Hi, we're going after homes with pets, small children and mixed floors, whose owners are tired of emptying and rinsing things. I want a robot that vacuums and mops, with a dock that charges it, empties its dust into a bag, washes its mops with hot water and detergent, and dries them. Plan on 200,000 sets a year.

The dock stands against a kitchen wall: at most 480 mm wide, 500 deep and 510 high with its lid shut, not counting the bend of the cord. One person has to carry the whole set, so 18 kg dry at most. It runs on 230 V with a moulded CEE 7/7 plug, draws no more than 1150 W and must pass EN 60335. It needs four litres of clean water and room for four of dirty, wash water of 65 °C or more from a cold tank, and 0.2 bar of suction for emptying. The robot has to get under furniture with 120 mm clear and over 18 mm door sills, mop to within 5 mm of the wall that it follows, and keep rugs with a 10 mm pile dry as it crosses them. I want 16 kPa from its fan, and half an hour with everything at full power. Whatever the owner fills, empties or washes must come out without tools.

We build in our own assembly hall. Around us we have toolmakers and moulders for plastics and rubber up to large presses, die casters, extruders, sheet-metal and stamping shops, turners, spring and gear makers, powder-metal, die-cutting, painting and plating firms, and a house that fills boards. Motors, pumps, sensors and batteries we buy in.

---

## What the brief turns into

I allow 15.9 kg for the set, 4.6 kg of it for the robot. The cases that size things:

- **Carrying** with a full clean tank: 15.9 + 4.5 = 20.4 kg, or 200 N on two grips.
- **Emptying** at 0.2 bar: the bag chamber's roof, 198 x 126 mm, takes 0.02 x 198 x 126 = 500 N.
- **Washing:** 1000 W heats 0.24 l/min by 1000 / (4186 x 0.004) = 60 K.
- **Pushing:** at the drives' limit of 0.6 N m the wheels push with 2 x 0.6 / 0.035 = 34 N.

## Fitting a laundry over a garage

| Choice | Taken | Alternative, and why it loses |
|---|---|---|
| Tanks | above the robot, side by side | beside the 372 mm bay at most 108 mm is left, behind the 353 mm robot at most 147, both less the walls: tall, narrow tanks that are hard to rinse |
| Wall mopping | the right pad swings out by 39° | fixed pads end 134 mm from the middle, 41 mm short of the wall |
| Dust bin | in front, emptied through the belly | at the rear it meets the pads and the battery |
| Navigation | lidar in a turret, 107.7 mm high | a camera saves the turret, but needs light under beds |
| Roller | cone on one bearing end | a cylinder held at both ends gives hair no free end to leave by |

The dock becomes three storeys: a bay whose roof is 136 mm above the ground, a deck with bag, blower, pumps and heater, and the tank well. The bay liner is the spine, and the bag chamber, the machinery and the tank well stand on it.

## Getting the robot home and emptied

The mouth is a funnel, and two cheeks steer a crooked robot onto the wheel tracks. Two rails leave about 1.1 mm on each side. The charging windows are 22 mm wide and the dock's contacts 8 mm, so 7 mm of error each way is allowed.

The bin's outlet is 13 mm deep, so the duct in the dock's floor stays at least 14 mm high. Its port stands on a 2.4 mm plinth to keep that height where the ramp is thin. A soft silicone lip seals on the belly and folds under the roller.

## Driving, scrubbing and lifting

The wheel, mop and roller trains use module 0.6 spur gears and share their clusters.

| Axis | Needs | Has |
|---|---|---|
| Wheel, 50.3:1 | 0.06 N m on the 4.5° ramp (45 N x sin 4.5° x 0.035 / 2); 0.23 to lift the nose over a sill (13 N x 0.035 / 2) | 0.45 rated, limited to 0.6 |
| Mop, 45.9:1 | 4 N x 0.8 friction x 0.045 m = 0.14 N m | 0.3 rated, 0.7 peak |
| Roller, 8.2:1 | 0.08 N m allowed | 0.08 rated, limited to 0.15 |
| Side brush | 0.03 N m allowed | 0.03 rated, 0.08 peak |
| Mop lift, 21 mm lever | 7 N x 0.021 = 0.15 N m | 0.35 |
| Mop and brush swing | to be tested | 0.2 servos |

At the wheel's limit the last gear pair carries 0.6 / 0.0144 = 42 N, and 42 / (5.5 x 0.6 x 0.36) = 35 MPa in the nylon teeth. The wheel's middle lies only 2.7 mm outside its outer bearing's middle. The overhung roller is harder on its pair: 4 N at 73 mm, over a 6.5 mm spacing, puts 4 x 79.5 / 6.5 = 49 N on the outer bearing, which is small for a 6800.

Each pad lifts by 12 mm. For sills, the nose has a 50° chin up to 22 mm, then two skids lift the caster, and a keel between the pads lifts the tail wheel.

## Keeping water, heat and mains apart

Each tank has a standpipe with a valve and plugs onto an O-ringed spigot. Spilt water drains from the tank well into the floor's sump. The heater's block reaches about 110 °C, so a PBT bracket holds it off the ABS liner. The mains board sits in its own cover, and its leads leave downward so that drips don't run in. Blower and heater never run together.

## What 200,000 sets make of the pieces

Nearly everything is moulded, with draft, even walls and slides only where a bore or window needs them.

| Pieces | Material | Process |
|---|---|---|
| Robot chassis, deck, cover | ABS | injection moulded |
| Bumper, turret, fan duct | PC-ABS | injection moulded |
| Dock liner, shell, top frame, side panels, bag chamber | ABS V0 | injection moulded, some with slides |
| Tanks, tank tops and lids, wash tray | PP | injection moulded; tops welded on |
| Bin and its lid | PC | injection moulded, three slides each |
| Gear cases, mop carriers, wheel brackets | PA6-GF30 | injection moulded |
| Output gears, fast clusters | PA6 | injection moulded |
| Slow clusters; motor pinions | bronze with oil; steel | pressed and sintered |
| Mop spindles; heater bracket | PBT-GF30; PBT-GF30 V0 | injection moulded |
| Tyres | TPU | moulded over the hubs |
| Seals, bellows, port lip, scraper | silicone | compression moulded |
| Flat gaskets, bin flap, pads, hook fabric | foam, rubber, silicone, fabric | die cut |
| Charging contacts | phosphor bronze, nickelled | progressive die |
| Lid lip, bright ring | ABS | moulded, chrome plated |

The bag chamber has ten ribs, 6.4 mm high, across its roof and floor against the suction.

**Bought:** motors, servos, bearings, lidar, front sensor, fan, a 14.4 V 5.2 Ah pack, blower, pumps, heater, dryer, power supply, valves, pins and screws.

## Leads and hoses

The robot's leads plug into three edges of one main board, with slack at the wheel arms, the roller and the swinging drives. The dock's eight hoses for water and detergent are all 6 x 4 mm on 5 mm nipples or tubes, under spring clips.

## Building it, and getting back in

**Robot:** wheel modules, casters, bumper strip and bottom cover go onto the chassis, then roller, brushes, mops, fan, board and deck. Battery and pads go in from below.

**Dock:** floor, liner with cheeks and rails, front shell, bag chamber, machinery and hood. The side panels drop onto pegs, and the top frame locks them. Rear cover, bezel, tanks and lid follow.

The owner lifts out tanks, bin and tray, draws the bag's drawer, and pulls off pads and roller guard.

## Check against the brief

| Target | Verdict |
|---|---|
| 480 x 500 x 510 mm | met: 433 wide over the tab, 437 deep from ramp to cord gland, 462 high |
| 18 kg dry | met: 15.9 kg |
| 1150 W | met only by the ratings: heater 1000 + dryer 60 + supply about 70 with its losses = 1130 W; the margin is thin, and a heater 5 % strong makes it 1180, so the dryer must pause while it heats (1050 + 70 = 1120 W), which isn't in the model yet; the heater's tolerance is to be tested |
| EN 60335 | to be tested; against small children the magnet-held panel over the detergent needs a latch, and the open bay's heat is to be measured |
| 4 litres each | dirty met narrowly: 4.1 when its sensor stops the pump; clean met narrowly by calculation: the tank holds 4.5, and about 4.2 are drawn before the low-water sensor trips; both trip heights are to be tested |
| 65 °C | met by calculation at the heater's outlet: 75 °C from 15 °C water; at the pads to be tested |
| Dried mops | 60 W evaporates about 60 x 3.6 / 2400 = 0.09 kg an hour; the drying time is to be tested |
| 0.2 bar | to be tested |
| 120 mm clearance | met: 107.7 mm |
| 18 mm sills | the shape allows it, and by the sum under the trade-offs the wheels grip well enough to lift the nose, but both at once they slip at a square edge: open until the tyres have deeper lugs; grip and the wheels' own climb to be tested |
| 5 mm from the wall | 3.6 mm on the right side with the robot's flank touching the wall; the 1.4 mm left is too fine for the lidar, so that flank needs a wall sensor or the pad a wider swing; how closely it follows is to be tested |
| 10 mm rugs | the 12 mm lift clears the pile; drips to be tested |
| 16 kPa | met as the fan's rating, 18.5 kPa; to be tested at the roller |
| Half an hour | 75 Wh / 130 W = 35 min by the ratings, without processor and servos; with the 5 V rail fully loaded 75 Wh / 142 W = 32 min, which a pack 6 % down misses, so it needs cells of more capacity; to be tested |
| No tools | met; worn side brushes, which aren't washed, need a screwdriver |

**Trade-offs, some still open:**

- The wheel springs press with about 12 N when the arms are pushed in, and with less as they drop, which limits grip on a sill. Driving presses the trailing arms down to 12 x 62 / (62 - 0.8 x 22) = 16.8 N a wheel, which grips with 2 x 16.8 x 0.8 = 27 N, and lifting the nose up its 50° chin with 0.3 friction (17°) takes about (45 - 2 x 16.8) / 2 x tan 67° = 13 N. Springs of 9 N would grip with 20 N where 23 are needed, and slip. At rest the springs take 2 x 12 = 24 of the robot's 45 N and the pads 2 x 4 = 8, so the arms stay pushed in while the caster carries no more than 13 N; its share is to be weighed. Each spring pulls on its ABS post with 12 x 62 / 45 = 16.5 N, 7 mm above the root. That is 14 MPa in a bare 4.4 mm post, which would creep, and about 4 with the rib that stands behind it. No spring gets both wheels at once over a square edge: they meet 18 mm at acos (17 / 35) = 61°, and a grip of 0.8 holds only to 39°, so they slip unless the treads hook it. The tyres need deeper lugs, and whether these catch is to be tested.
- Skids and keel hang 3 mm above the floor and will comb through rugs; their drag in a 10 mm pile is to be measured, and if they snag they need broader feet.
- The bag is sold as 2.5 litres, but its drawer gives it room for about 1.9.
- The low-water sensor sits only 9.4 mm above the clean tank's inner floor, so over the tank's 360 cm² it trips with 0.34 litre left. 8 mm higher it would leave 0.6, and only 3.9 would be drawn. The price is that the pump sucks air after another 0.2 litre.

design.py (build123d, millimetres) builds the pieces and their assembly, and ends with product, the parts list, where each made piece names the folder of its shop programs. Its other words: bodies: what moves as one, the first standing still; joins: how the copies of a body hold; joints: a tree, each at 0 in the pose drawn; stops: copies that meet at the end of a range; couples: gears, screws, belts and cables; followers: pushed along until they touch; springs: their two ends; cables: drawn only; order: each copy with the way it comes from, and how far; show: about six seconds of the product at work; bends: pressed aside as the other moves; limbs: a latch, tab or flap that bends as part of its piece; yearly: how many are made in a year; spec: the ratings, loads, sizes and flows of such a product; drives: what moves each axis. Part 1 of 6:

FILE: design.py
"""Robot vacuum and mop, parked in the dock that charges, empties, washes and dries it."""
import math
from collections import defaultdict
from contextlib import contextmanager
from functools import cache

from build123d import *


# ---------------------------------------------------------------- moulding practice
DRAFT, LOW_DRAFT = 1, 0.6
DOCK_WALL, WALL, THIN, RIB = 3.4, 2.2, 1.8, 1.5
SEAM = 0.3
SCREWS = {2.2: (1.85, 2.5, 5), 2.9: (2.3, 3.3, 6.2), 3.5: (2.8, 3.9, 7.4)}  # thread: pilot, clearance, boss
PRESS, GLUE, KEYED = 0.1, 0.06, 0.1  # on the diameter: a bearing's interference; the play of a glued seat, and of a flat or hexagon
KNURLED = 0.02  # a hole is so much under its pin's core; the knurl, 0.25 larger, cuts in and isn't drawn
PIN_PLAY = 0.15  # of a moulded bush on a steel pin, on the diameter
STRETCH = 0.25  # of silicone on or in its seat, a side
MAGNET_D, MAGNET_H = 6, 3
MAGNET_SEAT = MAGNET_D + GLUE


def polar(r, degrees, about=(0, 0)):
    return about[0] + r * math.cos(math.radians(degrees)), about[1] + r * math.sin(math.radians(degrees))


def heading(a, b):
    return math.degrees(math.atan2(b[1] - a[1], b[0] - a[0]))


def lean(run, degrees=DRAFT):
    return run * math.tan(math.radians(degrees))


# ---------------------------------------------------------------- dock, outside
PITCH, RAMP_AT_0 = 4.5, 21  # the ramp's slope, and its height at y = 0
BASE_TOP, WAIST, CROWN_FOOT, RIM_TOP, DOCK_TOP = 33, 146, 409, 457, 462
# A plan is (front apex, front corner's centre x, y, and radius); the rear is the same at every height.
WAIST_PLAN, SHOULDER_PLAN, SHOULDER = (-152, 128, -65, 80), (-118, 141, -42, 67), 440
FLOOR_PLAN, RAMP_PLAN, LID_PLAN = (-185, 128, -65, 80), (-222, 122, -102, 92), (-110, 141, -35, 67)
REAR_PLAN, SIDE_RADIUS = (202, 136, 116, 72), 2200
CROWN = ((CROWN_FOOT, 0, 0), (426, -0.4, 0), (443, -1.4, 0.5), (RIM_TOP, -6, 6))  # height, offset, set-back of the front
BAY_HALF, BAY_REAR, BAY_CORNER, BAY_TOP, BAY_SEAM = 186, 188, 136, 136, -66
MOUTH = ((BAY_SEAM, BAY_HALF, BAY_TOP, 26, 5), (-200, 218, 141, 78, 58))  # y, half width, top, upper and lower radius
BEZEL_PROUD, BEZEL_Z, BEZEL_REAR, BEZEL_CORNER = 4.5, (WAIST, 442), (-62, -46), 28
PANEL_THICK, PANEL_Z, PANEL_REAR, PANEL_CORNER = 3.4, (155, 434), (-91, -76), 24
SCOOP_Z = (303, 394)
TAB_Z, TAB_NECK, TAB_TIP, TAB_THICK = (317, 383), (204.4, 208.4), 218, 2.6
SIDE_X, SIDE_Z, SIDE_FRONT, SIDE_REAR, SIDE_CORNER = 215, (19, 443), (-31, -4), 139, 22
GRIP_Y, GRIP_Z, GRIP_DEPTH = (8, 125), (395, 429), 28
SHELL_END, COVER_START, CROWN_SEAM = 1, 138, 1.1
LID_INSET, LID_EDGE, LIP_HALF = 10.5, 457.3, 93
LIP_PROUD, LIP_NOTCH, LIP_UNDER, RIM_DIP = 3, 13, 459.4, 3  # the lip roofs a finger notch in the lid's edge, over a dip in the rim
LIP_SCREWS, LIP_SEAT = [(x, -79.6) for x in (-50, 0, 50)], 454.6
TRACK_X, TRACK_PITCH = (100, 149), 13
CHEEK_Y, CHEEK_HIGH, CHEEK_NOSE, CHEEK_THICK, CHEEK_COVE = (-65, 48), 38, 20, 5.5, 24  # along the ramp, and above it
CHEEK_FOOT, CHEEK_SLOPE = 19, 30  # how far it reaches out over the floor, and how steeply it meets it
CHEEK_BACK, CHEEK_SEAT, CHEEK_SCREWS = BAY_HALF - 0.8, BAY_HALF + 1.6, [(-34, 29), (28, 29)]
RAIL_AT, RAIL_SIZE, RAIL_PROUD, RAIL_SCREWS = (12, 85), (72, 11), 9.5, 12  # 1.1 clear of the robot on each side
RAMP_HEIGHT, RAMP_END = 7, -2
ON_RAMP = Pos(0, 0, RAMP_AT_0) * Rot(PITCH, 0, 0)

# ---------------------------------------------------------------- dock, inside
DECK_Z = BAY_TOP + DOCK_WALL  # the bay liner's top carries the machinery
LEDGE_Z, TANK_FLOOR, WELL_BOTTOM = 446, 300, 297  # the tanks stand on collars, above a drained floor
WELL_UNDER = WELL_BOTTOM - DOCK_WALL
TANK_WELL_X, TANK_WELL_Y, TANK_WELL_R = 180, (-76, 168), 36
TANK_AT, TANK_SIZE, TANK_TOP, TANK_LEVEL = (88.5, 46), (173, 236), 439, 426
HATCH, TANK_MAGNET = ((-62, 62), (-106, -16)), (30, 99)
STANDPIPE, TANK_WALL, SIPHON_D = 99, 2.6, 26.8  # the pipe stands behind each tank's middle
SPIGOT_D, PIPE_BORE, VALVE_Z, SEAL_GAP = 17.2, 14.8, (20, 38), 3
GROOVE_D, GROOVE_Z, SPIGOT_TOP = 14.4, (304.5, 307.2), 311  # for a 14 x 2 O-ring, squeezed 22 %
NIPPLE_D, NIPPLE_BORE, NIPPLE_LONG, HOSE_OD, HOSE_ON = 5, 3, 12, 6, 9  # every water port takes a 6 x 4 silicone hose under a spring clip
HINGE_AT, HINGE_X, LID_OPEN = (186, 452.4), 36, 98
KNUCKLE, KNUCKLE_PITCH, KNUCKLE_R, HINGE_PIN = 4.4, 4.8, 4.4, 32  # three knuckles of the lid between four of the frame
HEEL_X, HEEL_BACK = (56, 96), 3.6  # the open lid stands on two heels, 9 mm from its pins
POSTS = [(s * x, y) for s in (-1, 1) for x, y in ((169, -18), (70, 152))]
LINER_FEET = [(s * x, y) for s in (-1, 1) for x, y in ((197, 22), (190, 105), (122, 177))]
SHELL_FEET, SHELL_FOOT_Z, SHELL_LUGS, SHELL_LUG_Z = [(-198, -12), (198, -12)], BASE_TOP + 1, [(-178, -42), (178, -42)], 150
SHELL_LUG, SHELL_LUG_FRONT = 2.6, -80
SIDE_PEGS, PEG_D = ([(200, 48), (200, 78)], [(165, 30), (165, 100)]), 6  # on the floor, and under the tank well
REAR_LOW, REAR_HIGH = [(-44, 130), (44, 130)], [(-104, 287), (104, 287)]
REAR_HIGH_Y, BEZEL_HIGH_Y = 168.4, -90  # the faces of their bosses
BEZEL_HIGH, BEZEL_LOW = [(-70, 428), (70, 428)], [(-66, 180), (-66, 268)]
PANEL_MAGNETS = [(x, z) for x in (-125, 125) for z in (305, 418)] + [(-66, 204), (-66, 244)]  # 7 N a pair
CHAMBER_Y, CHAMBER_Z, BAG_CELL, SOAP_CELL = (-114, 12), (166, 284), (-45, 153), (-150, -87)
CHAMBER_FEET, CHAMBER_FOOT_Z = [(-110, 23), (100, 23)], 165
CHAMBER_RIBS, CHAMBER_RIB_HIGH, CHAMBER_BEAM = range(-27, 136, 18), 6.4, 18  # against 0.2 bar of suction
DRAWER_END, COLLAR_SIZE, COLLAR_Y, COLLAR_NECK = -6, 56, (-3.8, -2.2), 36
BAG_INLET, BLOWER_AXIS, BLOWER_D = (112, 242), (20, 212), 112
RISER, HOSE_D = (174, 144), 29
HOSE_BENDS, HOSE_RADIUS = [(*RISER, 226), (161, 92, 236), (BAG_INLET[0], 66, BAG_INLET[1])], 38
TRAY_HALF, TRAY_FRONT, TRAY_BOTTOM, GUTTER_END, FREEBOARD, RIDGE_HALF = 142, 42, 11, -108, 6, 14
TRAY_NOTCH, SUMP, SUMP_FLOOR, STRAINER = (-120, 136), ((-150, -112), (120, 170)), 6.5, (range(-136, -114, 3), 127)
CHOCK_X, CHOCK_Y, CHOCK_HIGH, KERB, KERB_TOP = (116, 143), -1.2, 2.3, ((143.8, 62), (185, 86)), 31
LIP_HIGH, DUCT_GAP, SOAP_OUTLET = 4, 1, (sum(SOAP_CELL) / 2, CHAMBER_Z[0] + 26)
# The emptying duct runs back from its port, where the ramp rises, and is 14 mm high or more all the way.
FLOOR_DUCT = [(26, -93), (66, -93), (66, -30), (94, -4), (176, -4), (199, 19), (199, 135), (186, 161), (166, 165), (151, 148), (151, 51), (135, 35), (78, 35), (26, -13)]
PLINTH, DUCT_ROOF, DUCT_BED = 2.4, 16.4, 2  # the port stands on a plinth, under which the duct keeps its height
BASE_PLATE_Z, BASE_SEAT, BASE_SCREWS = (0.3, 2.5), 3.5, [(s * x, y) for s in (-1, 1) for x, y in ((196, -52), (140, 168), (90, -20))] + [(14, -12)]
INNER_Y, INNER_TOP, PARTITIONS, INNER_FEET = (16, 138.6), 284, (-54, 92), [(-178, 7), (178, 7), (-106, 146), (106, 146)]
INNER_SILL, INNER_WINDOWS, HOSE_WINDOW = 156, [(-82, 40, 268), (-10, 14, 260), (20, 14, 260), (50, 14, 260)], (104, 56, 268)  # middle, width, top
HOT_PIPE, DRAIN_PIPE, WELL_DRAIN, TRAY_PROBE = (133, 146), (-133, 146), (-143, 144), (-125, 156)
PIPE_TOP, PIPE_END, DRAIN_END, PROBE_END, TRAY_LIFT = 156, 56, 9, 20, 15  # the tray is drawn out under the short pipes
LEVEL_SENSORS = [(-110, 312), (110, 415)]
RAMP_HOOKS = 60
PUMPS, HEATER_AT, SUPPLY_AT, UNIT_Z = [(-76, 74), (-114, 74), (-152, 62)], (8, 156), (122, 78), DECK_Z + 8
PUMP_EARS, HEATER_EARS, SUPPLY_EARS, BLOWER_EARS = 36, 46, 44, (40, 70)
PUMP_PORT, HEATER_PORT = (8, 18, 31), (40, 10, 14)  # the root of a nipple
HEATER_SEAT, HEATER_PLATE, HEATER_SCREWS, HEATER_PROBE = (DECK_Z + 2, DECK_Z + 4), 30, 20, (16, 10)  # its bracket's heights, width and screws; its thermistor, on the outlet's pass
DRYER_AT, DRYER_TURN = (-176, 146), 53
DOCK_BOARD_Y, DOCK_BOARD_Z, DOCK_BOARD_SIZE, DOCK_BOARD_HOLES = 186, 240, (120, 80), (55, 35)
BOX_HALF, BOX_Z, BOX_FRONT, BOX_SCREWS, SHELF = 67, (186, 286), 153, [(-73, 240), (73, 240)], (171, 194)  # the cover over that board; the edge and height of the shelf under it
DOCK_SOCKETS = {"mains": (-42, -28), "supply in": (-22, -28), "blower": (-2, -28), "heater": (18, -28), "dryer": (38, -28),  # on the board
                "clean level": (-46, 35), "dirty level": (-37, 35), "tank switch": (-28, 35), "beacon": (-18, 35), "tray probe": (-8, 35),
                "clean pump": (2, 35), "dosing pump": (12, 35), "waste pump": (22, 35), "contacts": (35, 35), "supply out": (45, 35), "water heat": (16, 15)}
CORD_AT, BEACON_Z, CONTACT_Z, CONTACT_X, CONTACT_SCREW_Z = (-100, 165), 100, 82, 22, 126
PLUG_D, PLUG_LONG, PLUG_AT = 37, 50, (10, 250)
HANDLE_Z, HANDLE_REACH, HANDLE_WIDE = 447, 70, 13
CONTACT_THICK, CONTACT_BEND = 0.4, 1.5
DOCK_CONTACT_LEGS, DOCK_CONTACT_BENDS, DOCK_CONTACT_WIDE = (36.5, 17.1, 7), (50, -100), 8
DOCK_CONTACT_FREE = 20  # its first bend is made so much further: the robot pushes the nose in 3 mm, against 0.8 N
ROBOT_CONTACT_LEGS, ROBOT_CONTACT_BENDS, ROBOT_CONTACT_WIDE = (10, 24), (90,), 24
CONTACT_EYE = 5  # from the strip's end to its screw

# ---------------------------------------------------------------- robot, outside (its own frame: z = 0 is the ground under it)
PARKED, OFF_RAMP, IN_THE_OPEN = 12, 440, 600  # y of its middle in the dock, its way out from there, and where it is handled
RADIUS, BELLY, SKIRT_Z, RIM_Z, DECK_TOP, COVER_TOP, TURRET_TOP = 175, 12, 24, 76, 84, 88, 107.7
BUMP, BUMPER_END, BUMPER_FLANGE, FRONT_FLOOR = 3, 12, 164, 166.5
COVER_FRONT, DECK_FRONT, DECK_STEP, BODY_STEP = 162, 152, 80.5, 15.3
BEZEL_HALF, BEZEL_BOTTOM, WINDOW_SIZE, WINDOW_Z, WINDOW_Y = 60, 29, (76, 30), 56, -171
PANE_SIZE = (50, 25)
CAP_D, RING_D, TURRET_POSTS, CAP_UNDER, TURRET_FOOT = 76, 93, 5, 101.5, 90
BUTTON_AT, BUTTON_SIZE, BUTTON_ARM, BUTTON_DROP = (0, 86), (34, 22), 30, 1.6
WELL_HALF, WELL_REAR, WELL_FRONT, WELL_FLOOR, WELL_STEP = 93, -45, 147, 34, 12
FAN_PORT, DIRT_PORT = ((-76, -50), (53, 71)), ((56, 82), (59, 72))
BIN_RIM, BIN_TOP, BIN_BEVEL, THUMB_HALF, THUMB_Y, LATCH_HALF, LATCH_END = 77, 83, (5, 1.3), 19, -135, 13, 60
CATCH_HALF, CATCH_Y, CATCH_CUP, CATCH_TOP, BARB_WINDOW = 13, (-77, -46), (-75.4, -58.5), 85.1, ((-3.5, 3.5), (67, 73))
CHUTE_X, CHUTE_Y, CHUTE_BOTTOM = (32, 60), (-100, -74), 6
COVER_MAGNETS = [(s * x, y) for s in (-1, 1) for x, y in ((112, -62), (97, 103))]
DECK_DIMPLES = (([(58, -28)], 11), ([(112, -82)], 7))
DECK_SCREWS = [(s * x, y) for s in (-1, 1) for x, y in ((158, 26), (51, 157))]
LIDAR_SCREWS = [(s * 34, t * 37.5) for s in (-1, 1) for t in (-1, 1)]

# ---------------------------------------------------------------- robot, inside
FLOOR, DECK_UNDER = BELLY + WALL, DECK_TOP - WALL
MOP_BELLY, MOP_FLOOR, MOP_STEP = 24, 24 + WALL, 31  # the floor is raised over the pads
WELL_SCREWS, WELL_SCREW_Z, DECK_SCREW_Z = [(-32, -92), (12, -92)], 24, 78
BELLY_SCREWS = [(-30, -120), (30, -120), (-85, -66), (85, -66), (0, -72)]
# Spur gears, module 0.6. Wheel 50.3:1, mop 45.9:1, roller 8.2:1.
MODULE, SHIFT, BACKLASH = 0.6, 0.3, 0.12
PINION, BIG_PINION, CLUSTER, WHEEL_GEAR, MOP_GEAR, ROLLER_GEAR = 13, 19, 48, 48, 64, 42
CASE_DEPTH, PIN_D, PIN_END, GEAR_ROOM = 14, 2, 1, 0.7  # a pin lies captive in blind holes of both walls
OUTPUT_FACE, SLOW_FACES, FAST_FACES = (-6, -0.5), (-9.9, -6.3, -0.3), (-13.3, -10.3, -6.2)  # depths in the case
BEARING_SPAN, HUB_HEX, HUB_END, ROLLER_HUB_END = 11.5, 7.5, 16.7, 20.5
HORN_SHAFT, HORN_TOP, BRUSH_SHAFT_END = 6, 7.2, 7.5  # 4 mm shafts with a flat, tapped M2
WHEEL_D, WHEEL_WIDTH, RIM_D, WHEEL_CASE_X, WHEEL_DROP, TREADS = 70, 18, 60, 117.8, 27, 20
AXLE, ARM_PIVOT, ARM_RISE, HORN_EYE, SPRING_POST = (0, WHEEL_D / 2), (-62, 22), 7, (-69, 67), 12
ARM_PIN, ARM_SLEEVE, ARM_LAND, ARM_EAR, ARM_PLAY = (4, 32), 25, 5, 3.2, 0.1  # the sleeve reaches out to the wheel's plane; its play at each ear's root
WHEEL_WELL_X, WHEEL_WELL_Y, WHEEL_ROOF, ARM_ROOF = (99, 141), (-76, 38), 72, 58
BRACKET_SCREWS, BRACKET_Z = [(x, -73) for x in (111, 125, 138)], (15, 17)
CASTER_AT, CASTER_TRAIL, CASTER_D, CASTER_WIDTH, CASTER_ROOF, TAIL_AT = (0, -133), 7, 20, 14, 23.4, (160, 11)
STEM_D, STEM_LONG, STEM_BUSH, CASTER_COLLAR, CASTER_GAP = 3, 10, 6.6, 5, 0.8  # the fork swivels on a greased steel stem, and bears on a collar round it
ROLLER_AXIS, ROLLER_D, ROLLER_LONG, ROLLER_RISE, ROLLER_TWIST = (-26, 19), 40, 150, 16, 120  # the bristles press 1 mm into the floor
SCRAPER_Y, SCRAPER_X, SCRAPER_THICK = 19, (-68, 88), 1.4  # behind the roller's axis
TROUGH_X, TROUGH_R, TROUGH_FOOT, END_WALL, GUARD_CLIPS = (-76, 95.4), 20.7, 5.2, 4.4, (-20, 40)
FLOAT_PIVOT, FLOAT_ARM, FLOAT_ANGLE, DIRT_MOUTH = (-88, 21), 68, 4.6, ((54, 84), (-37, -14))
DIRT_SCREWS, DIRT_TOP = [(60, -9), (78, -9)], 77
LEFT_BRUSH, BRUSH_PIVOT, BRUSH_ARM, BRUSH_IN, BRUSH_SWING, BRUSH_REACH = (106, -104), (-121, -91.5), 34, -22, 34, 75
ACTUATOR_EARS = (20, 152)  # their headings, clear of the arm and of the wheel
BRUSH_MOTOR_Z, BRUSH_ACTUATOR_Z, BRUSH_Z = 16.7, 21, (4.5, 11)
CAN_D, CAN_H, CAN_EARS, CAN_EAR_Z = 25, 14, 16.5, (7, 8.5)
MOP_AT, MOP_TURN, MOP_CASE_Z, MOP_PIVOT, MOP_SWING, MOP_LIFT = (65, 104), 7, 44.3, (51, -24), 39, 12
MOP_DROP = 2  # the lever sinks so far below the flange of a pad that is on the floor, and the spring takes over
PAD_R, PAD_THICK, HOLDER_TOP, SPINDLE_HEX, STEM_FLATS, STEM_TOP, FLANGE_Z, BRIDGE_Z = 70, 6, 8.5, 10.4, (3.7, 3), 21, 57, 72
LEVER_U, LEVER_LONG, LEVER_Z, LIFT_EARS, BRIDGE_SCREWS, INDEX_AT = 21, 21, FLANGE_Z - 2 + (MOP_LIFT - MOP_DROP) / 2, [(42, -9), (42, 6)], [(-13, -13), (-13, 13)], (9, -18)
POST_D, POST_TOP, TAIL_TURN, TAIL_LONG, TAIL_PEG = 7, 48, 144, 34, 19
CRANK_AT, CRANK_LONG, CRANK_Z, CRANK_TURN, SWING_SPRING_POST, SWING_SPRING_Z = (-132, 61), 22, 45.5, 100, (-111, 21), 63.5
FAN_AT, FAN_D, FAN_Z, DUCT_TOP, DUCT_WIDE = (0, 48), 62, (27.5, 49.7), 67, 40
DUCT_SCREWS, TRAY_SCREWS = [(-28, 75), (28, 75), (4, 10)], [(-38, 155), (38, 155)]
DUCT_Z, BATTERY_X, BATTERY_Y, BATTERY_TOP = 51, (-37, 37), (82, 149), 63.2
BLADES, BLADE_Z, SOCKET_SCREWS = (-9, -3, 3, 9), (56, 62), [(-17, 77.5), (17, 77.5)]  # the pack slides up onto these
DOOR_SCREWS, DOOR_GATE = [(s * x, y) for s in (-1, 1) for x, y in ((38.5, 77), (42, 141))], (18, BATTERY_Y[1])
BOARD_AT, BOARD_SIZE, BOARD_HOLES, BOARD_Z = (0, 116), (90, 96), (30, 29), 70
MAIN_SOCKETS = {"battery": ("-y", -30), "lidar": ("-y", -13), "roller": ("-y", -3.5), "front": ("-y", 10), "fan": ("-y", 30),  # the board's edge, and the place along it
                "left wheel": ("+x", -25), "left brush": ("+x", -11), "left mop": ("+x", 4), "speaker": ("+x", 21), "contacts": ("+x", 30),
                "right wheel": ("-x", -25), "right brush": ("-x", -9), "right mop": ("-x", 8), "mop swing": ("-x", 23), "receiver": ("-x", 33)}
TONGUE_AT, TONGUE_Z, BUMPER_SPRINGS, BUMPER_SPRING_Z, BUMPER_SPRING_Y = (52, -144), (14.4, 16.4), 31, 17.4, (-163, -143)
BEAM_Y, BEAM_SLOT, BEAM_PEG, VANE_THICK, VANE_GAP = -126.5, 3, 3.5, 1.4, 0.5  # a vane on each tongue ends so far before its switch's beam
WING_X, WING_Y, WING_LEG, BUMP_TURN = 157, (0.5, 10), (161, 6), 0.5  # tongues at the bumper's ends, and the deck's legs over them
STRIP_TURNS = (24, 56, 87)
SKID_X, SKID_Z, NOSE_R, SILL, SILL_SLOPE = 25, 3, 169.3, 20, 50
KEEL_SLOPE, KEEL_FOOT, KEEL_THICK = 40, 2, 2
STRIP_SCREWS = [polar(169, side * a - 90, (0, -BUMP)) for side in (-1, 1) for a in STRIP_TURNS]
EYE_EARS, EYE_Z = [(-41, -154), (41, -154)], 42
CLIFFS = [((s * x, y), turn) for s in (-1, 1) for x, y, turn in ((17, -160, 90 + s * 90), (154, -6, -90))]
CARPET_AT, SPEAKER_AT, RECEIVER_AT, RECEIVER_EAR, RECEIVER_Z, CONTACT_FOOT = (-48, -108), (128, 92), (0, 168), (0, 158), 58, 33
SENSOR_Z, SENSOR_EAR, WASHER, MOP_SPRING_Z = FLOOR + 6, 10, (9, 3.2, 0.8), 30.5
FILTER_X, FILTER_Y, HORN_STOP = -34, (-128, -62), -42
BIN_PLAY, BIN_BACK, BIN_SEAL_GAP, BIN_PLUG = 0.8, 1.9, 2.4, 3.6  # round the bin, between it and the gaskets' wall, round its lid's plug, and the plug's depth
BIN_HINGE, BIN_EARS, BIN_EAR_R, BIN_STEP, BIN_LID_REAR = (-48.9, 79.4), ((22, 26), (34, 38)), 2.2, (41, -52.2), -47.9  # the rear wall steps in for the hinges and the catch
CATCH_STROKE, CATCH_SHELF, CATCH_SCREWS, CATCH_SPRING_Y, BARB_TIP = 3.5, 66.6, [(-7.2, -63), (7.2, -63)], (-81.2, -63.8), -43.4
LATCH_PAD, LATCH_HOOK, LATCH_THICK, LATCH_BEND, BIN_LIFT, COVER_LIFT = (11, 66.3), 1.2, 1.4, 6.5, 60, 150
INLET_STUDS, INLET_FLAP = [(sum(DIRT_PORT[0]) / 2 + dx, 51.5) for dx in (-9, 0, 9)], 0.8
WHEEL_TRAIN, MOP_TRAIN, ROLLER_TRAIN = (WHEEL_GEAR, 2, PINION), (MOP_GEAR, 2, BIG_PINION), (ROLLER_GEAR, 1, BIG_PINION)  # output gear, clusters, motor pinion
BIN_LID_UNDER, BIN_REAR = BIN_TOP - WALL, WELL_REAR - BIN_BACK
WHEEL_Z = (THIN + 0.9, THIN + 0.9 + WHEEL_WIDTH)  # in the case's frame
ROLLER_START = END_WALL + THIN + 1  # in the gear case's frame
TUFT_D, TUFT_Z = 2.8, BRUSH_Z[0] + 2.6
LIDAR_Z = (DUCT_TOP + 1, DECK_UNDER - 2.2)
WHEEL_MOTOR, ROLLER_MOTOR, MOP_MOTOR = (24.4, 27, 2, 6.4, 17), (27.7, 38, 2.3, 10, 16), (27.7, 22, 2.3, 6.4, 17)  # can's diameter and length, shaft, boss, screws' spacing
MOTORS = {WHEEL_TRAIN: WHEEL_MOTOR, ROLLER_TRAIN: ROLLER_MOTOR, MOP_TRAIN: MOP_MOTOR}
WHEEL_SPRING, SWING_SPRING, MOP_SPRING, BUMPER_SPRING, CATCH_SPRING = (8, 0.9), (5, 0.6), (6.4, 0.6), (5.6, 0.45), (4, 0.4)  # outside, wire


# ================================================================ outlines and features
def rect(x, y, r=0):
    with BuildSketch(mode=Mode.PRIVATE) as sketch:
        with Locations((sum(x) / 2, sum(y) / 2)):
            size = abs(x[1] - x[0]), abs(y[1] - y[0])
            RectangleRounded(*size, r) if r else Rectangle(*size)
    return sketch.face()


def bar(at, wide, long, r=0, turn=0):
    return rect((-wide / 2, wide / 2), (-long / 2, long / 2), r).moved(Location(at, turn))


def disc(at, d):
    return Face(Wire.make_circle(d / 2, Plane((*at, 0))))


def discs(points, d):
    return [disc(at, d) for at in points]


def polygon(points, r=0):
    """r: one corner radius, or one for each point."""
    area = sum(a[0] * b[1] - b[0] * a[1] for a, b in zip(points, [*points[1:], points[0]]))
    face = Face(Wire.make_polygon(points if area > 0 else points[::-1]))
    for point, radius in zip(points, r if isinstance(r, (list, tuple)) else [r] * len(points)):
        if radius:
            face = face.fillet_2d(radius, [face.vertices().sort_by_distance(point)[0]])
    return face


def hexagon(flats):
    return polygon([polar(flats / math.sqrt(3), 60 * k) for k in range(6)])


def belt(*circles):
    """The outline of a band round circles (centre, radius) given anticlockwise."""
    spans = []
    for (a, ra), (b, rb) in zip(circles, [*circles[1:], circles[0]]):
        out = heading(a, b) - math.degrees(math.acos((ra - rb) / math.dist(a, b)))
        spans.append((polar(ra, out, a), polar(rb, out, b), out))
    edges = []
    for (centre, r), before, after in zip(circles, [spans[-1], *spans], spans):
        middle = before[2] + (after[2] - before[2]) % 360 / 2
        edges += [Edge.make_three_point_arc(before[1], polar(r, middle, centre), after[0]), Edge.make_line(after[0], after[1])]
    return Face(Wire(edges))


def grown(outline, by):
    return Face(outline.outer_wire().offset_2d(by)) if by else outline


def prism(outline, start, end, draft=DRAFT, along="z", r=0):
    """The outline, (x, y) along z, (x, z) along y or (y, z) along x, at its size at start and narrowing toward end, whose edge r rounds."""
    if along == "y":
        start, end = -start, -end
    solid = Solid.extrude(outline.moved(Pos(0, 0, start)), Vector(0, 0, end - start))
    if draft:
        sides = [face for face in solid.faces() if abs(face.normal_at().Z) < 0.01]
        solid = solid.draft(sides, Plane((0, 0, start), z_dir=(0, 0, end - start)), draft)
    if r:
        solid = solid.fillet(r, solid.faces().sort_by(Axis.Z, reverse=end < start)[-1].edges())
    return solid.moved({"x": Plane.YZ, "y": Plane.XZ, "z": Plane.XY}[along].location)


def pad(outlines, start, end, draft=DRAFT, along="z", mode=Mode.ADD, r=0):
    add([prism(o, start, end, draft, along, r) for o in (outlines if isinstance(outlines, list) else [outlines])], mode=mode)


def pocket(outlines, start, end, draft=DRAFT, along="z", r=0):
    pad(outlines, start, end, draft, along, Mode.SUBTRACT, r)


def holes(points, d, start, end, along="z", draft=0):
    pocket(discs(points, d), start, end, draft, along)


def pilots(points, screw, mouth, end, along="z"):
    holes(points, SCREWS[screw][0], mouth, end, along, 0.5)


def bosses(points, foot, top, screw=2.9, along="z", deep=None):
    """Screw bosses, cored from the top."""
    pad(discs(points, SCREWS[screw][2]), top, foot, -LOW_DRAFT, along)
    pilots(points, screw, top, top - math.copysign(deep or min(abs(top - foot) - 0.4, 3.7 * screw), top - foot), along)


def columns(points, root, top, screw=2.9, along="z", d=8, slope=DRAFT, within=None):
    """Tall screw posts, hollow from the far side of the wall that they stand on."""
    way = math.copysign(1, top - root)
    posts = [prism(o, top, root, -slope, along) for o in discs(points, d)]
    add([post & within for post in posts] if within else posts)
    pocket(discs(points, d - 3.2), top - way * 3 * screw, root - way, -slope, along)
    pilots(points, screw, top, top - way * 4 * screw, along)


def screw_cups(points, seat, skin_y, within):
    """Sunk seats for screws that go in along y from outside a curved cover, and bear on a boss at seat."""
    out = math.copysign(1, skin_y - seat)
    add([prism(o, seat, skin_y, -DRAFT, "y") & within for o in discs(points, 12.5)])
    holes(points, 8.5, seat + out * DOCK_WALL, skin_y + out * 5, "y", -DRAFT)
    holes(points, SCREWS[3.5][1], seat + out * 4, seat, "y")


def hung_bosses(points, y, ceiling):
    """Bosses for level screws at (x, z), tied to the wall above them so that they draw out downward."""
    for x, z in points:
        pad(rect((x - 3.7, x + 3.7), y, 1), ceiling + 0.5, z - 3.7, LOW_DRAFT)


def boss_slots(points, top, mouth, end):
    """Side cores that hollow those bosses between the screw and the wall."""
    return [prism(rect((x - 1.8, x + 1.8), (z + 3.2, top), 1), mouth, end, along="y") for x, z in points]


def lead_in(at, d, mouth, way, deep=0.4):
    """A 45 degree chamfer on a bore that runs from mouth that way along z."""
    holes([at], d + 2 * deep, mouth, mouth + way * (deep + 0.1), draft=45)


def turned(points, r=0):
    """A solid of revolution about z from (radius, z) points."""
    return Solid.revolve(polygon(points, r).moved(Plane.XZ.location), 360, Axis.Z)


def slab(x=(-300, 300), y=(-300, 300), z=(-20, 520)):
    return prism(rect(x, y), *z, 0)


def both_sides(points):
    return [(side * x, y) for x, y in points for side in (-1, 1)]


def both_ends(x, y, r=0):
    """A rectangle and its mirror image."""
    return [rect((side * x[0], side * x[1]), y, r) for side in (-1, 1)]


def mirrored(part):
    with BuildPart() as other:
        add(part)
        mirror(about=Plane.YZ, mode=Mode.REPLACE)
    return other.part


# ================================================================ the dock's skin
def ramp_z(y):
    return RAMP_AT_0 + lean(y, PITCH)


def plan_at(z):
    share = (z - WAIST) / (SHOULDER - WAIST)
    return tuple(a + (b - a) * share for a, b in zip(WAIST_PLAN, SHOULDER_PLAN))


def bow(apex, x, y, r):
    """Centre and radius of the arc through (0, apex) that runs into the corners at (-x, y) and (x, y)."""
    rise = abs(apex - y) - r
    radius = r + (x * x + rise * rise) / (2 * rise)
    return (0, apex + math.copysign(radius, y - apex)), radius


def plan(front, offset=0, back=0):
    """The dock's outline from above: eight tangent arcs. back sets the front in."""
    front = (front[0] + back, front[1], front[2] + back, front[3])
    (a, ra), (b, rb) = (front[1:3], front[3]), (REAR_PLAN[1:3], REAR_PLAN[3])
    da, db, gap = SIDE_RADIUS - ra, SIDE_RADIUS - rb, math.dist(a, b)
    side = polar(da, heading(a, b) + math.degrees(math.acos((da * da + gap * gap - db * db) / (2 * da * gap))), a)
    right = [(a, ra), (side, SIDE_RADIUS), (b, rb)]
    arcs = [bow(*front), *right, bow(*REAR_PLAN), *[((-c[0], c[1]), r) for c, r in right[::-1]]]
    turns = [heading(p[0], q[0]) if p[1] > q[1] else heading(q[0], p[0]) for p, q in zip(arcs, [*arcs[1:], arcs[0]])]
    return Face(Wire([Edge.make_three_point_arc(*(polar(r + offset, t, c) for t in (t0, t0 + (t1 - t0) % 360 / 2, t1)))
                      for (c, r), t0, t1 in zip(arcs, [turns[-1], *turns], turns)]))


def hull(levels, ruled=True):
    return Solid.make_loft([outline.outer_wire().moved(Pos(0, 0, z)) for z, outline in levels], ruled)


@cache
def skin(offset=0):
    return hull([(0, plan(WAIST_PLAN, offset)), *((z, plan(plan_at(z), offset)) for z in (WAIST, DOCK_TOP))])


@cache
def crown(offset=0):
    return hull([(z, plan(plan_at(z), inset + offset, back)) for z, inset, back in CROWN], ruled=False)


@cache
def bezel_skin(offset=0):
    """It stands proud at the front, and runs back into the skin above, below and at the sides."""
    low, high = BEZEL_Z
    levels = ((low - 4, -0.5, 2), (low + 8, 1, -BEZEL_PROUD + 1), (high - 7, 1, -BEZEL_PROUD + 1), (high + 4, -2.5, 3))
    return hull([(z, plan(plan_at(z), out + offset, back)) for z, out, back in levels])


@cache
def panel_skin(offset=0, heights=(WAIST, SHOULDER)):
    return hull([(z, plan(plan_at(z), 1 + offset, -BEZEL_PROUD + 1)) for z in heights])


def front_y(x, z, offset=0):
    """Where the face that the front panel lies on passes (x, z)."""
    front = plan_at(z)
    (_, y), radius = bow(*front)
    return y - BEZEL_PROUD + 1 - math.sqrt((radius + 1 + offset) ** 2 - x * x)


def front_cut(heights, rear, corner, by=0):
    """Everything ahead of a leaning seam with round corners."""
    reach, slope = -190, lean(130, LOW_DRAFT)
    points = [(reach, heights[0] - slope - by), (rear[0] + by, heights[0] - by), (rear[1] + by, heights[1] + by), (reach, heights[1] + slope + by)]
    return prism(polygon(points, [0, corner + by, corner + by, 0]), -250, 250, 0, "x")


def bezel_seam(z):
    return BEZEL_REAR[0] + (BEZEL_REAR[1] - BEZEL_REAR[0]) * (z - BEZEL_Z[0]) / (BEZEL_Z[1] - BEZEL_Z[0])


def bezel_opening(by=0):
    return front_cut(BEZEL_Z, BEZEL_REAR, BEZEL_CORNER, by)


@cache
def mouth(by=0):
    """The funnel that leads the robot into the bay."""
    sections = []
    for y, half, top, upper, lower in MOUTH:
        low, wide = ramp_z(y) - by, half + by
        points = [(-wide, low), (wide, low), (wide - 2, top + by), (2 - wide, top + by)]
        sections.append(polygon(points, [lower + by, lower + by, upper + by, upper + by]).outer_wire().moved(Plane.XZ.offset(-y).location))
    return Solid.make_loft(sections, True)


def bay_plan(by=0, front=-120):
    half, rear = BAY_HALF + by, BAY_REAR + by
    return polygon([(-half, front), (half, front), (half, rear), (-half, rear)], [0, 0, BAY_CORNER + by, BAY_CORNER + by])


def above_ramp(by=0):
    return prism(polygon([(-260, ramp_z(-260) - by), (260, ramp_z(260) - by), (260, 200), (-260, 200)]), -260, 260, 0, "x")


def tray_plan(by=0):
    return (bay_plan(by - 3) & rect((-TRAY_HALF - by, TRAY_HALF + by), (TRAY_FRONT - by, 250), 20 + by)).face()


def bay_x(z):
    return BAY_HALF - lean(z - BASE_TOP)


def bay_y(z):
    return BAY_REAR - lean(z - BASE_TOP)


def well_in(z):
    """How far the tank well's drafted walls have come in at that height."""
    return lean(LEDGE_Z - z)


def grip_plan(by=0):
    return rect((GRIP_Y[0] - by, GRIP_Y[1] + by), (GRIP_Z[0] - by, GRIP_Z[1] + by), 9 + by)


def tab_place():
    z = sum(TAB_Z) / 2
    return Pos(0, bezel_seam(z) + TAB_THICK / 2, z) * Rot(-math.degrees(math.atan(bezel_seam(1) - bezel_seam(0))), 0, 0)


# ================================================================ the dock's outside
def floor_dish(by=0):
    """The mouth, the bay, the wash tray's pit and the sump that drains it, as they are sunk into the floor."""
    bay = prism(bay_plan(by - 0.4, BAY_SEAM - 1 - by), BASE_TOP + 2, 0) & above_ramp(by)
    sump = (rect((SUMP[0][0] - by, SUMP[0][1] + by), (SUMP[1][0] - by, SUMP[1][1] + by), 4 + by) & bay_plan(by - 2.6)).face()
    return [mouth(by), bay, prism(tray_plan(by + 1), BASE_TOP + 2, TRAY_BOTTOM - by), prism(sump, BASE_TOP + 2, SUMP_FLOOR - by)]


def floor_port(by=0):
    return rect((CHUTE_X[0] - by, CHUTE_X[1] + by), (CHUTE_Y[0] + PARKED - by, CHUTE_Y[1] + PARKED + by), 3 + by)


def port_plinth():
    mound = lambda by: rect((CHUTE_X[0] - by, CHUTE_X[1] + by), (CHUTE_Y[0] + PARKED - by, 0), by)
    return hull([(-1, mound(22)), (PLINTH, mound(9))]).moved(ON_RAMP) & slab(z=(0, DUCT_ROOF + PLINTH))


def ramp_hooks(wide, y):
    """Outlines at the two hooks, square to the floor's lip; y is measured in from it."""
    (_, centre), radius = bow(*FLOOR_PLAN)
    turn = math.degrees(math.asin(RAMP_HOOKS / radius))
    return [rect((-wide / 2, wide / 2), (y[0] - radius, y[1] - radius)).moved(Location((0, centre), side * turn)) for side in (-1, 1)]


def make_dock_floor():
    body = hull([(0, plan(FLOOR_PLAN, -1)), (3, plan(FLOOR_PLAN, 0.5)), (BASE_TOP, plan(FLOOR_PLAN))])
    room = prism(plan(FLOOR_PLAN, -DOCK_WALL + 0.2), -1, BASE_TOP - DOCK_WALL, LOW_DRAFT).cut(*floor_dish(DOCK_WALL))
    duct, air = polygon(FLOOR_DUCT, 8), grown(polygon(FLOOR_DUCT, 8), -RIB)
    ribs = [bar((x, 0), RIB, 420) for x in (-TRACK_X[1] - 8, -124, -80, -20)] + [bar((0, y), 440, RIB) for y in (-125, -30, 20, 110)]
    with BuildPart() as ribbing:
        pad(ribs, BASE_PLATE_Z[1], BASE_TOP, -0.5)
        pad(discs(BASE_SCREWS, SCREWS[3.5][2]), BASE_SEAT + 2.2, BASE_TOP, -0.5)
        pad(duct, BASE_PLATE_Z[1], BASE_TOP, -0.5)
        pocket(air, BASE_PLATE_Z[1], BASE_TOP + 1, 0.5)
        pocket(grown(duct, 1.1), BASE_PLATE_Z[1], BASE_PLATE_Z[1] + DUCT_GAP, 0)
    with BuildPart() as floor:
        add(body)
        add(floor_dish(), mode=Mode.SUBTRACT)
        add(port_plinth())
        add(room.cut(ribbing.part), mode=Mode.SUBTRACT)
        add(prism(air, BASE_PLATE_Z[1], DUCT_ROOF, 0.5).cut(above_ramp()) & slab(y=(-100, -12)), mode=Mode.SUBTRACT)
        grooves = [prism(polygon([(y, ramp_z(y) + 1), (y + 2, ramp_z(y + 2) - 1.3), (y + 7, ramp_z(y + 7) - 1.3), (y + 8, ramp_z(y + 8) + 1)]), *TRACK_X, 0, "x") for y in range(-146, -15, TRACK_PITCH)]
        add(grooves + [groove.mirror(Plane.YZ) for groove in grooves], mode=Mode.SUBTRACT)  # wheel tracks
        y, crest = CHOCK_Y, ramp_z(CHOCK_Y) + CHOCK_HIGH
        chock = polygon([(y - 6.5, ramp_z(y - 6.5) - 0.3), (y + 4.2, ramp_z(y + 4.2) - 0.3), (y, crest), (y - 1.3, crest)])
        add([prism(chock, -150, 150, 0, "x") & prism(lane, 15, BASE_TOP, 3) for lane in both_ends(CHOCK_X, (-20, 20))])  # the parked wheels lie behind these, which square the robot up
        pad([belt(*(((side * x, y), 1.3) for x, y in KERB)) for side in (-1, 1)], ramp_z(KERB[0][1]) - 1, KERB_TOP)  # kerbs lead splashes back to the pit
        pad(discs(both_sides(SIDE_PEGS[0]), PEG_D), BASE_TOP - 1, BASE_TOP + 6, 2)  # for the side panels
        pocket(floor_port(), BASE_TOP, BASE_PLATE_Z[1] + 2, 0)  # emptying port
        pad(disc(RISER, HOSE_D - 3), BASE_TOP - 1, BASE_TOP + 15)  # hose spigot
        holes([RISER], HOSE_D - 7, BASE_TOP - 6, BASE_TOP + 16, draft=LOW_DRAFT)
        seats = LINER_FEET + SHELL_FEET + dryer_ears()
        pad(discs(seats, SCREWS[3.5][2]), BASE_TOP - 13, BASE_TOP - 1, -LOW_DRAFT)
        pad(discs(SHELL_FEET, 6), BASE_TOP - 1, SHELL_FOOT_Z)
        pilots(seats, 3.5, SHELL_FOOT_Z, BASE_TOP - 11.5)
        pilots(BASE_SCREWS, 3.5, BASE_SEAT + 2.2, BASE_SEAT + 14)
        holes([at for at in BASE_SCREWS if abs(at[0]) > TRACK_X[0]], 4.6, BASE_TOP, BASE_SEAT + 16, draft=DRAFT)
        pocket(ramp_hooks(21, (-3, 4.2)), -1, 1.8, 0)
    return floor.part


def duct_scoop(by):
    """A curved bed under the port, which turns the dirt into the duct."""
    front, r = CHUTE_Y[0] + PARKED, 14
    with BuildPart(mode=Mode.PRIVATE) as scoop:
        pad(rect((CHUTE_X[0] - 2 + by, CHUTE_X[1] + 2 - by), (front - 2.2 + by, front + r + 4)), BASE_PLATE_Z[0] + 1 - by, 10 - by)
        holes([(front + r, DUCT_BED + r - 0.2)], 2 * (r + by), 0, 100, "x")
        pocket(rect((0, 100), (front + r - 2.5 * by - 2, 0)), -1, 20, 0)
    return scoop.part


def make_base_plate():
    """It shuts the floor's ribs and the emptying duct from below."""
    low, top = BASE_PLATE_Z
    with BuildPart() as plate:
        pad(plan(FLOOR_PLAN, -DOCK_WALL - 0.3), top, low)
        pocket(grown(polygon(FLOOR_DUCT, 8), -RIB - 1), top, DUCT_BED, 10)
        add(duct_scoop(0))
        add(duct_scoop(THIN), mode=Mode.SUBTRACT)
        pad(discs(BASE_SCREWS, 12), top, BASE_SEAT + 2.2)
        holes(BASE_SCREWS, 7.6, low, BASE_SEAT, draft=DRAFT)
        holes(BASE_SCREWS, SCREWS[3.5][1], low, BASE_SEAT + 3)
        pocket(ramp_hooks(22, (0, 7)), -1, top + 1, 0)
    return plate.part

def make_port_lip():
    """A soft funnel on the emptying port. Its thin lip lies down on the plinth as the roller passes, springs up against the robot's belly, and suction draws it tight."""
    rim = lambda by: bar((0, 0), CHUTE_X[1] - CHUTE_X[0] + 2 * by, CHUTE_Y[1] - CHUTE_Y[0] + 2 * by, 3 + by)
    with BuildPart() as lip:
        add(hull([(0, rim(0.9)), (LIP_HIGH, rim(4.9))]))
        pad(rim(STRETCH), 0, -PLINTH, 0)
        add(hull([(-PLINTH, rim(-1.3)), (0, rim(-1.2)), (1, rim(0.5)), (LIP_HIGH, rim(3.8))]), mode=Mode.SUBTRACT)
    return lip.part


def make_duct_gasket():
    """It lies under the emptying duct's walls, which squeeze it by a third."""
    with BuildPart() as gasket:
        pad(grown(polygon(FLOOR_DUCT, 8), 0.9), 0, 1.5 * DUCT_GAP, 0)
        pocket(grown(polygon(FLOOR_DUCT, 8), -RIB - 0.8), 0, 1.5 * DUCT_GAP, 0)
    return gasket.part


def make_ramp():
    top = lambda drop: hull([(-2 - drop, plan(RAMP_PLAN, 0.2)), (1.6 - drop, plan(RAMP_PLAN)), (RAMP_HEIGHT - drop, plan(FLOOR_PLAN, 3.4))])
    (_, centre), radius = bow(*FLOOR_PLAN)
    with BuildPart() as treads:
        for k in range(4):
            out = radius + 7 + 9 * k
            add(turned([(out - 2, 0.8), (out + 2, 0.8), (out + 1.4, 9), (out - 1.4, 9)]).moved(Pos(0, centre)))
        pad([rect((side * TRACK_X[0], side * TRACK_X[1]), (-230, -100)) for side in (-1, 1)], 0, 10, 3, mode=Mode.INTERSECT)
        add(top(-1), mode=Mode.INTERSECT)
    with BuildPart() as ramp:
        add(top(0))
        add(treads.part)
        add(slab(y=(-240, RAMP_END), z=(0, 10)), mode=Mode.INTERSECT)
        pocket(plan(FLOOR_PLAN, 0.8), -1, 10, -LOW_DRAFT)
        room = top(2.2) & prism(grown(plan(RAMP_PLAN), -8), -1, 10)
        add(room.cut(prism(plan(FLOOR_PLAN, 2.8), -2, 11, -DRAFT)), mode=Mode.SUBTRACT)
        pad(ramp_hooks(20, (-2, 5.4)), 0, 1.6)  # hooks under the floor's lip
        pad(ramp_hooks(20, (3.6, 5.4)), 0, 3.4)
    return ramp.part


def u_notches(points, width):
    return [belt((at, width / 2), ((at[0], at[1] + 30), width / 2 + 0.6)) for at in points]


def make_front_shell():
    sides = skin() & slab(y=(-200, SHELL_END), z=(BASE_TOP, CROWN_FOOT - CROWN_SEAM))
    opening = bezel_opening(SEAM)
    within = skin(-1.2).cut(opening.cut(skin(-4.6)), mouth(1))
    with BuildPart() as shell:
        add(sides)
        add(skin(-DOCK_WALL).cut(mouth(2.6), slab(y=(-200, -96.5), z=(0, 112))), mode=Mode.SUBTRACT)
        add(mouth(), mode=Mode.SUBTRACT)
        add(opening, mode=Mode.SUBTRACT)
        add(prism(bar((208, 0), 14, TAB_Z[1] - TAB_Z[0] - 7.8), TAB_THICK / 2, -3, -5, "y").moved(tab_place()), mode=Mode.SUBTRACT)
        for z, x, (front, back), (_, screw_y) in ((SHELL_FOOT_Z, 191, (-98, -3), SHELL_FEET[0]), (SHELL_LUG_Z, 171, (SHELL_LUG_FRONT, -34), SHELL_LUGS[0])):  # screw lugs
            root = lean(screw_y - 3 - front, LOW_DRAFT)
            add([prism(rect((side * x, side * 215), (z - root, z + SHELL_LUG + root)), front, back, LOW_DRAFT, "y") & within for side in (-1, 1)])
        pocket(u_notches(SHELL_FEET, SCREWS[3.5][1]), BASE_TOP - 1, BASE_TOP + 5, 0)
        pocket(u_notches(SHELL_LUGS, SCREWS[3.5][1]), SHELL_LUG_Z - 1, SHELL_LUG_Z + 4, 0)
    return shell.part


def magnet_seat(x, z):
    """The plane in which the front panel's and the bezel's magnets meet."""
    return front_y(x, z) + 3


def make_bezel():
    body = bezel_skin() & bezel_opening()
    scoop = prism(polygon([(201.5, SCOOP_Z[0] + 8), (213, SCOOP_Z[0] - 14), (213, SCOOP_Z[1] + 14), (201.5, SCOOP_Z[1] - 8)], [12, 0, 0, 12]), -30, 30, 0, "y")
    scoop = scoop.moved(tab_place() * Pos(206.6, -16, -sum(TAB_Z) / 2) * Rot(0, 0, -13) * Pos(-201.5, 0, 0))
    with BuildPart() as bezel:
        add(body)
        add(bezel_skin(-DOCK_WALL), mode=Mode.SUBTRACT)
        add([scoop, scoop.mirror(Plane.YZ)], mode=Mode.SUBTRACT)  # finger room behind the panel
        inside = bezel_skin(-1.2)
        screw_cups(BEZEL_HIGH, BEZEL_HIGH_Y, -165, inside)  # behind the front panel
        screw_cups(BEZEL_LOW, CHAMBER_Y[0], -165, inside)
        for x, z in PANEL_MAGNETS:
            y = magnet_seat(x, z)
            add(prism(disc((x, z), 13.5), y + 1.6, y - 9, -DRAFT, "y") & inside)
            pad(disc((x, z), 9.5), y + 1, y + MAGNET_H + 1.4, along="y")
            holes([(x, z)], 10, y, y - 10, "y", -DRAFT)
            holes([(x, z)], MAGNET_SEAT, y, y + MAGNET_H, "y")
        pocket([cell(BAG_CELL, 5.5), cell(SOAP_CELL, 1)], -100, -170, -DRAFT, "y")  # ways to the bag and the detergent
    return bezel.part


def make_front_panel():
    cap = panel_skin(PANEL_THICK) & front_cut(PANEL_Z, PANEL_REAR, PANEL_CORNER)
    with BuildPart() as panel:
        add(cap)
        face = [f for f in panel.faces() if f.geom_type == GeomType.BSPLINE]
        chamfer([e for f in face for e in f.edges() if sum(e in g.edges() for g in face) == 1], 2.2)
        add(panel_skin(0.1), mode=Mode.SUBTRACT)
        for x, z in PANEL_MAGNETS:
            y = magnet_seat(x, z)
            add(prism(disc((x, z), 9.2), y, y - 9, -DRAFT, "y") & panel_skin(1.5))
            holes([(x, z)], MAGNET_SEAT, y, y - MAGNET_H, "y")
    return panel.part


def make_tab():
    """Its neck lies in a notch between the bezel and the shell."""
    half = (TAB_Z[1] - TAB_Z[0]) / 2
    with BuildPart() as tab:
        pad(polygon([(TAB_NECK[1], -half), (TAB_TIP, -half), (TAB_TIP, half), (TAB_NECK[1], half)], [0, 3, 3, 0]), TAB_THICK / 2, -TAB_THICK / 2, 0, "y")
        pad(rect((TAB_NECK[0] - 1, TAB_NECK[1] + 1), (4 - half, half - 4)), TAB_THICK / 2, -TAB_THICK / 2, 0, "y")
        pad(rect((TAB_NECK[0] - 3, TAB_NECK[0]), (-half, half)), TAB_THICK / 2, -TAB_THICK / 2, 0, "y")
    return tab.part


def side_lugs():
    """Each lug's eye and underside. The panel is let down onto the floor's pegs, and the top frame's pegs lock it."""
    return [(at, z) for points, z in zip(SIDE_PEGS, (BASE_TOP, WELL_UNDER - 4.5)) for at in points]


def side_panel_cores(side=1):
    eyes = [prism(disc((side * x, y), PEG_D + 0.3), z - 1, z + 5, 0) for (x, y), z in side_lugs()]
    return {"-Z": eyes[:2], "+Z": eyes[2:]}


@cache
def make_right_side_panel():
    outline = polygon([(SIDE_FRONT[0], SIDE_Z[0]), (SIDE_REAR, SIDE_Z[0]), (SIDE_REAR, SIDE_Z[1]), (SIDE_FRONT[1], SIDE_Z[1])], [SIDE_CORNER, 14, 14, SIDE_CORNER])
    back = SIDE_X - DOCK_WALL
    with BuildPart() as panel:
        pad(outline, 211.5, SIDE_X, 45, "x")
        pad(outline, 211.5, 200, -DRAFT, "x")
        pocket(grown(outline, -3.2), back, 199, -DRAFT, "x")
        pocket(plan(WAIST_PLAN, 0.7), 0, DOCK_TOP, 0)
        pocket(grip_plan(), SIDE_X + 1, back - 1, 0, "x")
        for (x, y), z in side_lugs():
            pad(rect((y - 8, y + 8), (z, z + DOCK_WALL), 1), back + 0.5, x - 6.5, 0.5, "x")
        add(sum(side_panel_cores().values(), []), mode=Mode.SUBTRACT)
    return panel.part


def make_left_side_panel():
    return mirrored(make_right_side_panel())


def make_grip():
    """About its own middle, opening toward +x."""
    outline = lambda by: grip_plan(by).moved(Pos(-sum(GRIP_Y) / 2, -sum(GRIP_Z) / 2))
    with BuildPart() as grip:
        pad(outline(-0.1), 0, -DOCK_WALL, 0, "x")
        pad(outline(2), -DOCK_WALL, -DOCK_WALL - 1.6, DRAFT, "x")  # weld flange
        pad(outline(-0.1), -DOCK_WALL - 1.6, -GRIP_DEPTH, 3, "x")
        pocket(outline(-1.8), 0, 2 - GRIP_DEPTH, 3, "x")
        fillet(grip.faces().filter_by(Axis.X).sort_by(Axis.X)[1].edges(), 3)
        pad(bar((0, 0), 1.8, GRIP_Z[1] - GRIP_Z[0] - 4.4), 1.5 - GRIP_DEPTH, 4 - GRIP_DEPTH, 3, "x")  # a rib across its floor
    return grip.part


def make_rear_cover():
    inside = skin(-1.2)
    vents = [bar((x, z), 4, 40, 1.9) for x in range(-60, 61, 10) for z in (168, 325)]
    with BuildPart() as cover:
        add(skin() & slab(y=(COVER_START, 220), z=(BASE_TOP, CROWN_FOOT - CROWN_SEAM)))
        add(skin(-DOCK_WALL), mode=Mode.SUBTRACT)
        pocket(vents, 190, 205, -DRAFT, "y")
        screw_cups(REAR_HIGH, REAR_HIGH_Y, 205, inside)
        screw_cups(REAR_LOW, rear_low_y(), 205, inside)
        add([prism(o, DOCK_BOARD_Y, 205, -LOW_DRAFT, "y") & inside for o in discs(dock_board_holes() + BOX_SCREWS, SCREWS[2.9][2])])
        add([prism(o, DOCK_BOARD_Y, DOCK_BOARD_Y + 13, 0.5, "y") & skin(-THIN) for o in discs(dock_board_holes() + BOX_SCREWS, SCREWS[2.9][0])], mode=Mode.SUBTRACT)
        ribs = [(bar((0, SHELF[1]), 2 * BOX_HALF - 6, RIB), SHELF[0]), (bar((0, BOX_Z[1] + 2), 2 * BOX_HALF + 8, RIB), DOCK_BOARD_Y),  # a shelf under the board and an eave over its cover
                *((bar((side * 80, 385), RIB, 24), TANK_WELL_Y[1] + DOCK_WALL - well_in(397) + 0.1) for side in (-1, 1))]  # these lean on the tank well
        add([prism(outline, y, 205, -0.5, "y") & inside for outline, y in ribs])
        pad(disc(CORD_AT, 24), 189.5, 192, -DRAFT, "y")  # flat seat for the cord gland
        add(prism(disc(CORD_AT, 24.2), 192, 200, -DRAFT, "y") & inside)
        holes([CORD_AT], 20, 192.5, 205, "y", -DRAFT)
        holes([CORD_AT], 12.2, 185, 195, "y")
    return cover.part


def rear_low_y():
    return bay_y(REAR_LOW[0][1] - 6) + DOCK_WALL


def make_board_cover():
    """It shuts the mains board off from the hoses; the leads leave downward, through the slot between its skirt and the shelf."""
    (low, top), half = BOX_Z, BOX_HALF
    splay = lambda by: prism(polygon([(11 - half + by, BOX_FRONT), (half - 11 - by, BOX_FRONT), (half + 39 - by, BOX_FRONT + 50), (by - half - 39, BOX_FRONT + 50)]), low - 20, top + 5, 0)  # clears the tank well's posts
    with BuildPart() as cover:
        add(prism(rect((-half, half), (low - 10, top), 5), 200, BOX_FRONT, along="y") & splay(0))
        pad([bar((math.copysign(half + 5, x), z), 13, 12, 2) for x, z in BOX_SCREWS], DOCK_BOARD_Y, DOCK_BOARD_Y - 2, along="y")
        add(prism(rect((2 - half, half - 2), (low - 8, top - 2), 3), 200, BOX_FRONT + 2, along="y", r=1.2) & splay(2.8), mode=Mode.SUBTRACT)
        pocket(rect((-100, 100), (low - 20, low)), 201, BOX_FRONT - 1, -LOW_DRAFT, "y")
        holes(BOX_SCREWS, SCREWS[2.9][1], DOCK_BOARD_Y - 3, DOCK_BOARD_Y + 1, "y")
        pad(plan(WAIST_PLAN, -DOCK_WALL - 0.1), low - 1, top + 1, 0, mode=Mode.INTERSECT)
    return cover.part


def dock_board_holes():
    return both_sides([(DOCK_BOARD_HOLES[0], DOCK_BOARD_Z + up * DOCK_BOARD_HOLES[1]) for up in (-1, 1)])


def tank_well(by=0):
    return rect((-TANK_WELL_X - by, TANK_WELL_X + by), (TANK_WELL_Y[0] - by, TANK_WELL_Y[1] + by), TANK_WELL_R + by)


def side_cores(points, d, start, end, along):
    return [prism(o, start, end, 0, along) for o in discs(points, d)]


def top_frame_cores():
    d = SCREWS[3.5][0]
    level = lambda points, top, y, out: side_cores(points, d, y - 11 * out, y + out, "y") + boss_slots(points, top, y + out, y - 11 * out)
    return hinge_cores(3 - KNURLED) | {"+Y": level(REAR_HIGH, WELL_UNDER + 0.6, REAR_HIGH_Y, 1), "-Y": level(BEZEL_HIGH, BEZEL_Z[1] - 1, BEZEL_HIGH_Y, -1)}


def hinge_cores(d):
    return {name: side_cores([HINGE_AT], d, side * (HINGE_X - 18), side * (HINGE_X + 18), "x") for name, side in (("+X", 1), ("-X", -1))}


def knuckles(base, count):
    """Gusseted ears round the lid's axis, on a face at the height base; count of them at each hinge."""
    (y, z), way = HINGE_AT, math.copysign(1, HINGE_AT[1] - base)
    r = KNUCKLE_R
    outline = polygon([(y - 17.5, base), (y + r - 0.5, base), (y + r - 0.6, z + way * r), (y - r, z + way * r)], [0, 0, r - 0.8, r])
    xs = [side * HINGE_X + (2 * k + 1 - count) * KNUCKLE_PITCH for side in (-1, 1) for k in range(count)]
    return [prism(outline, x - KNUCKLE, x + KNUCKLE, 0, "x") & prism(bar((x, y), KNUCKLE, 40), base, z + way * (r + 1), LOW_DRAFT) for x in xs]


@cache
def lid_plate():
    return hull([(LID_EDGE - 1.5, plan(LID_PLAN, -LID_INSET)), (LID_EDGE, plan(LID_PLAN, -LID_INSET - 0.1)), (DOCK_TOP, plan(LID_PLAN, -LID_INSET - 7))])


def lid_heels():
    y = HINGE_AT[0]
    return [prism(outline, LID_EDGE - 0.5, DOCK_TOP - 0.2) for outline in both_ends(HEEL_X, (y - 4.5, y + HEEL_BACK), 1)]


def spigots():
    return both_sides([(TANK_AT[0], TANK_AT[1] + STANDPIPE)])


def nipple():
    """For a hose, hanging from z = 0; its bead strips from the mould."""
    r, end = NIPPLE_D / 2, -NIPPLE_LONG
    return turned([(0, 1), (r + 0.1, 1), (r, end + 4.5), (r + 0.2, end + 3), (r - 0.3, end), (0, end)])


def grip_notch(by=0):
    (front, rear), top = GRIP_Y, GRIP_Z[1] + by
    return polygon([(front - 5 - by, 400), (rear + 5 + by, 400), (rear + 3 + by, top), (front - 3 - by, top)], [0, 0, 6, 6])
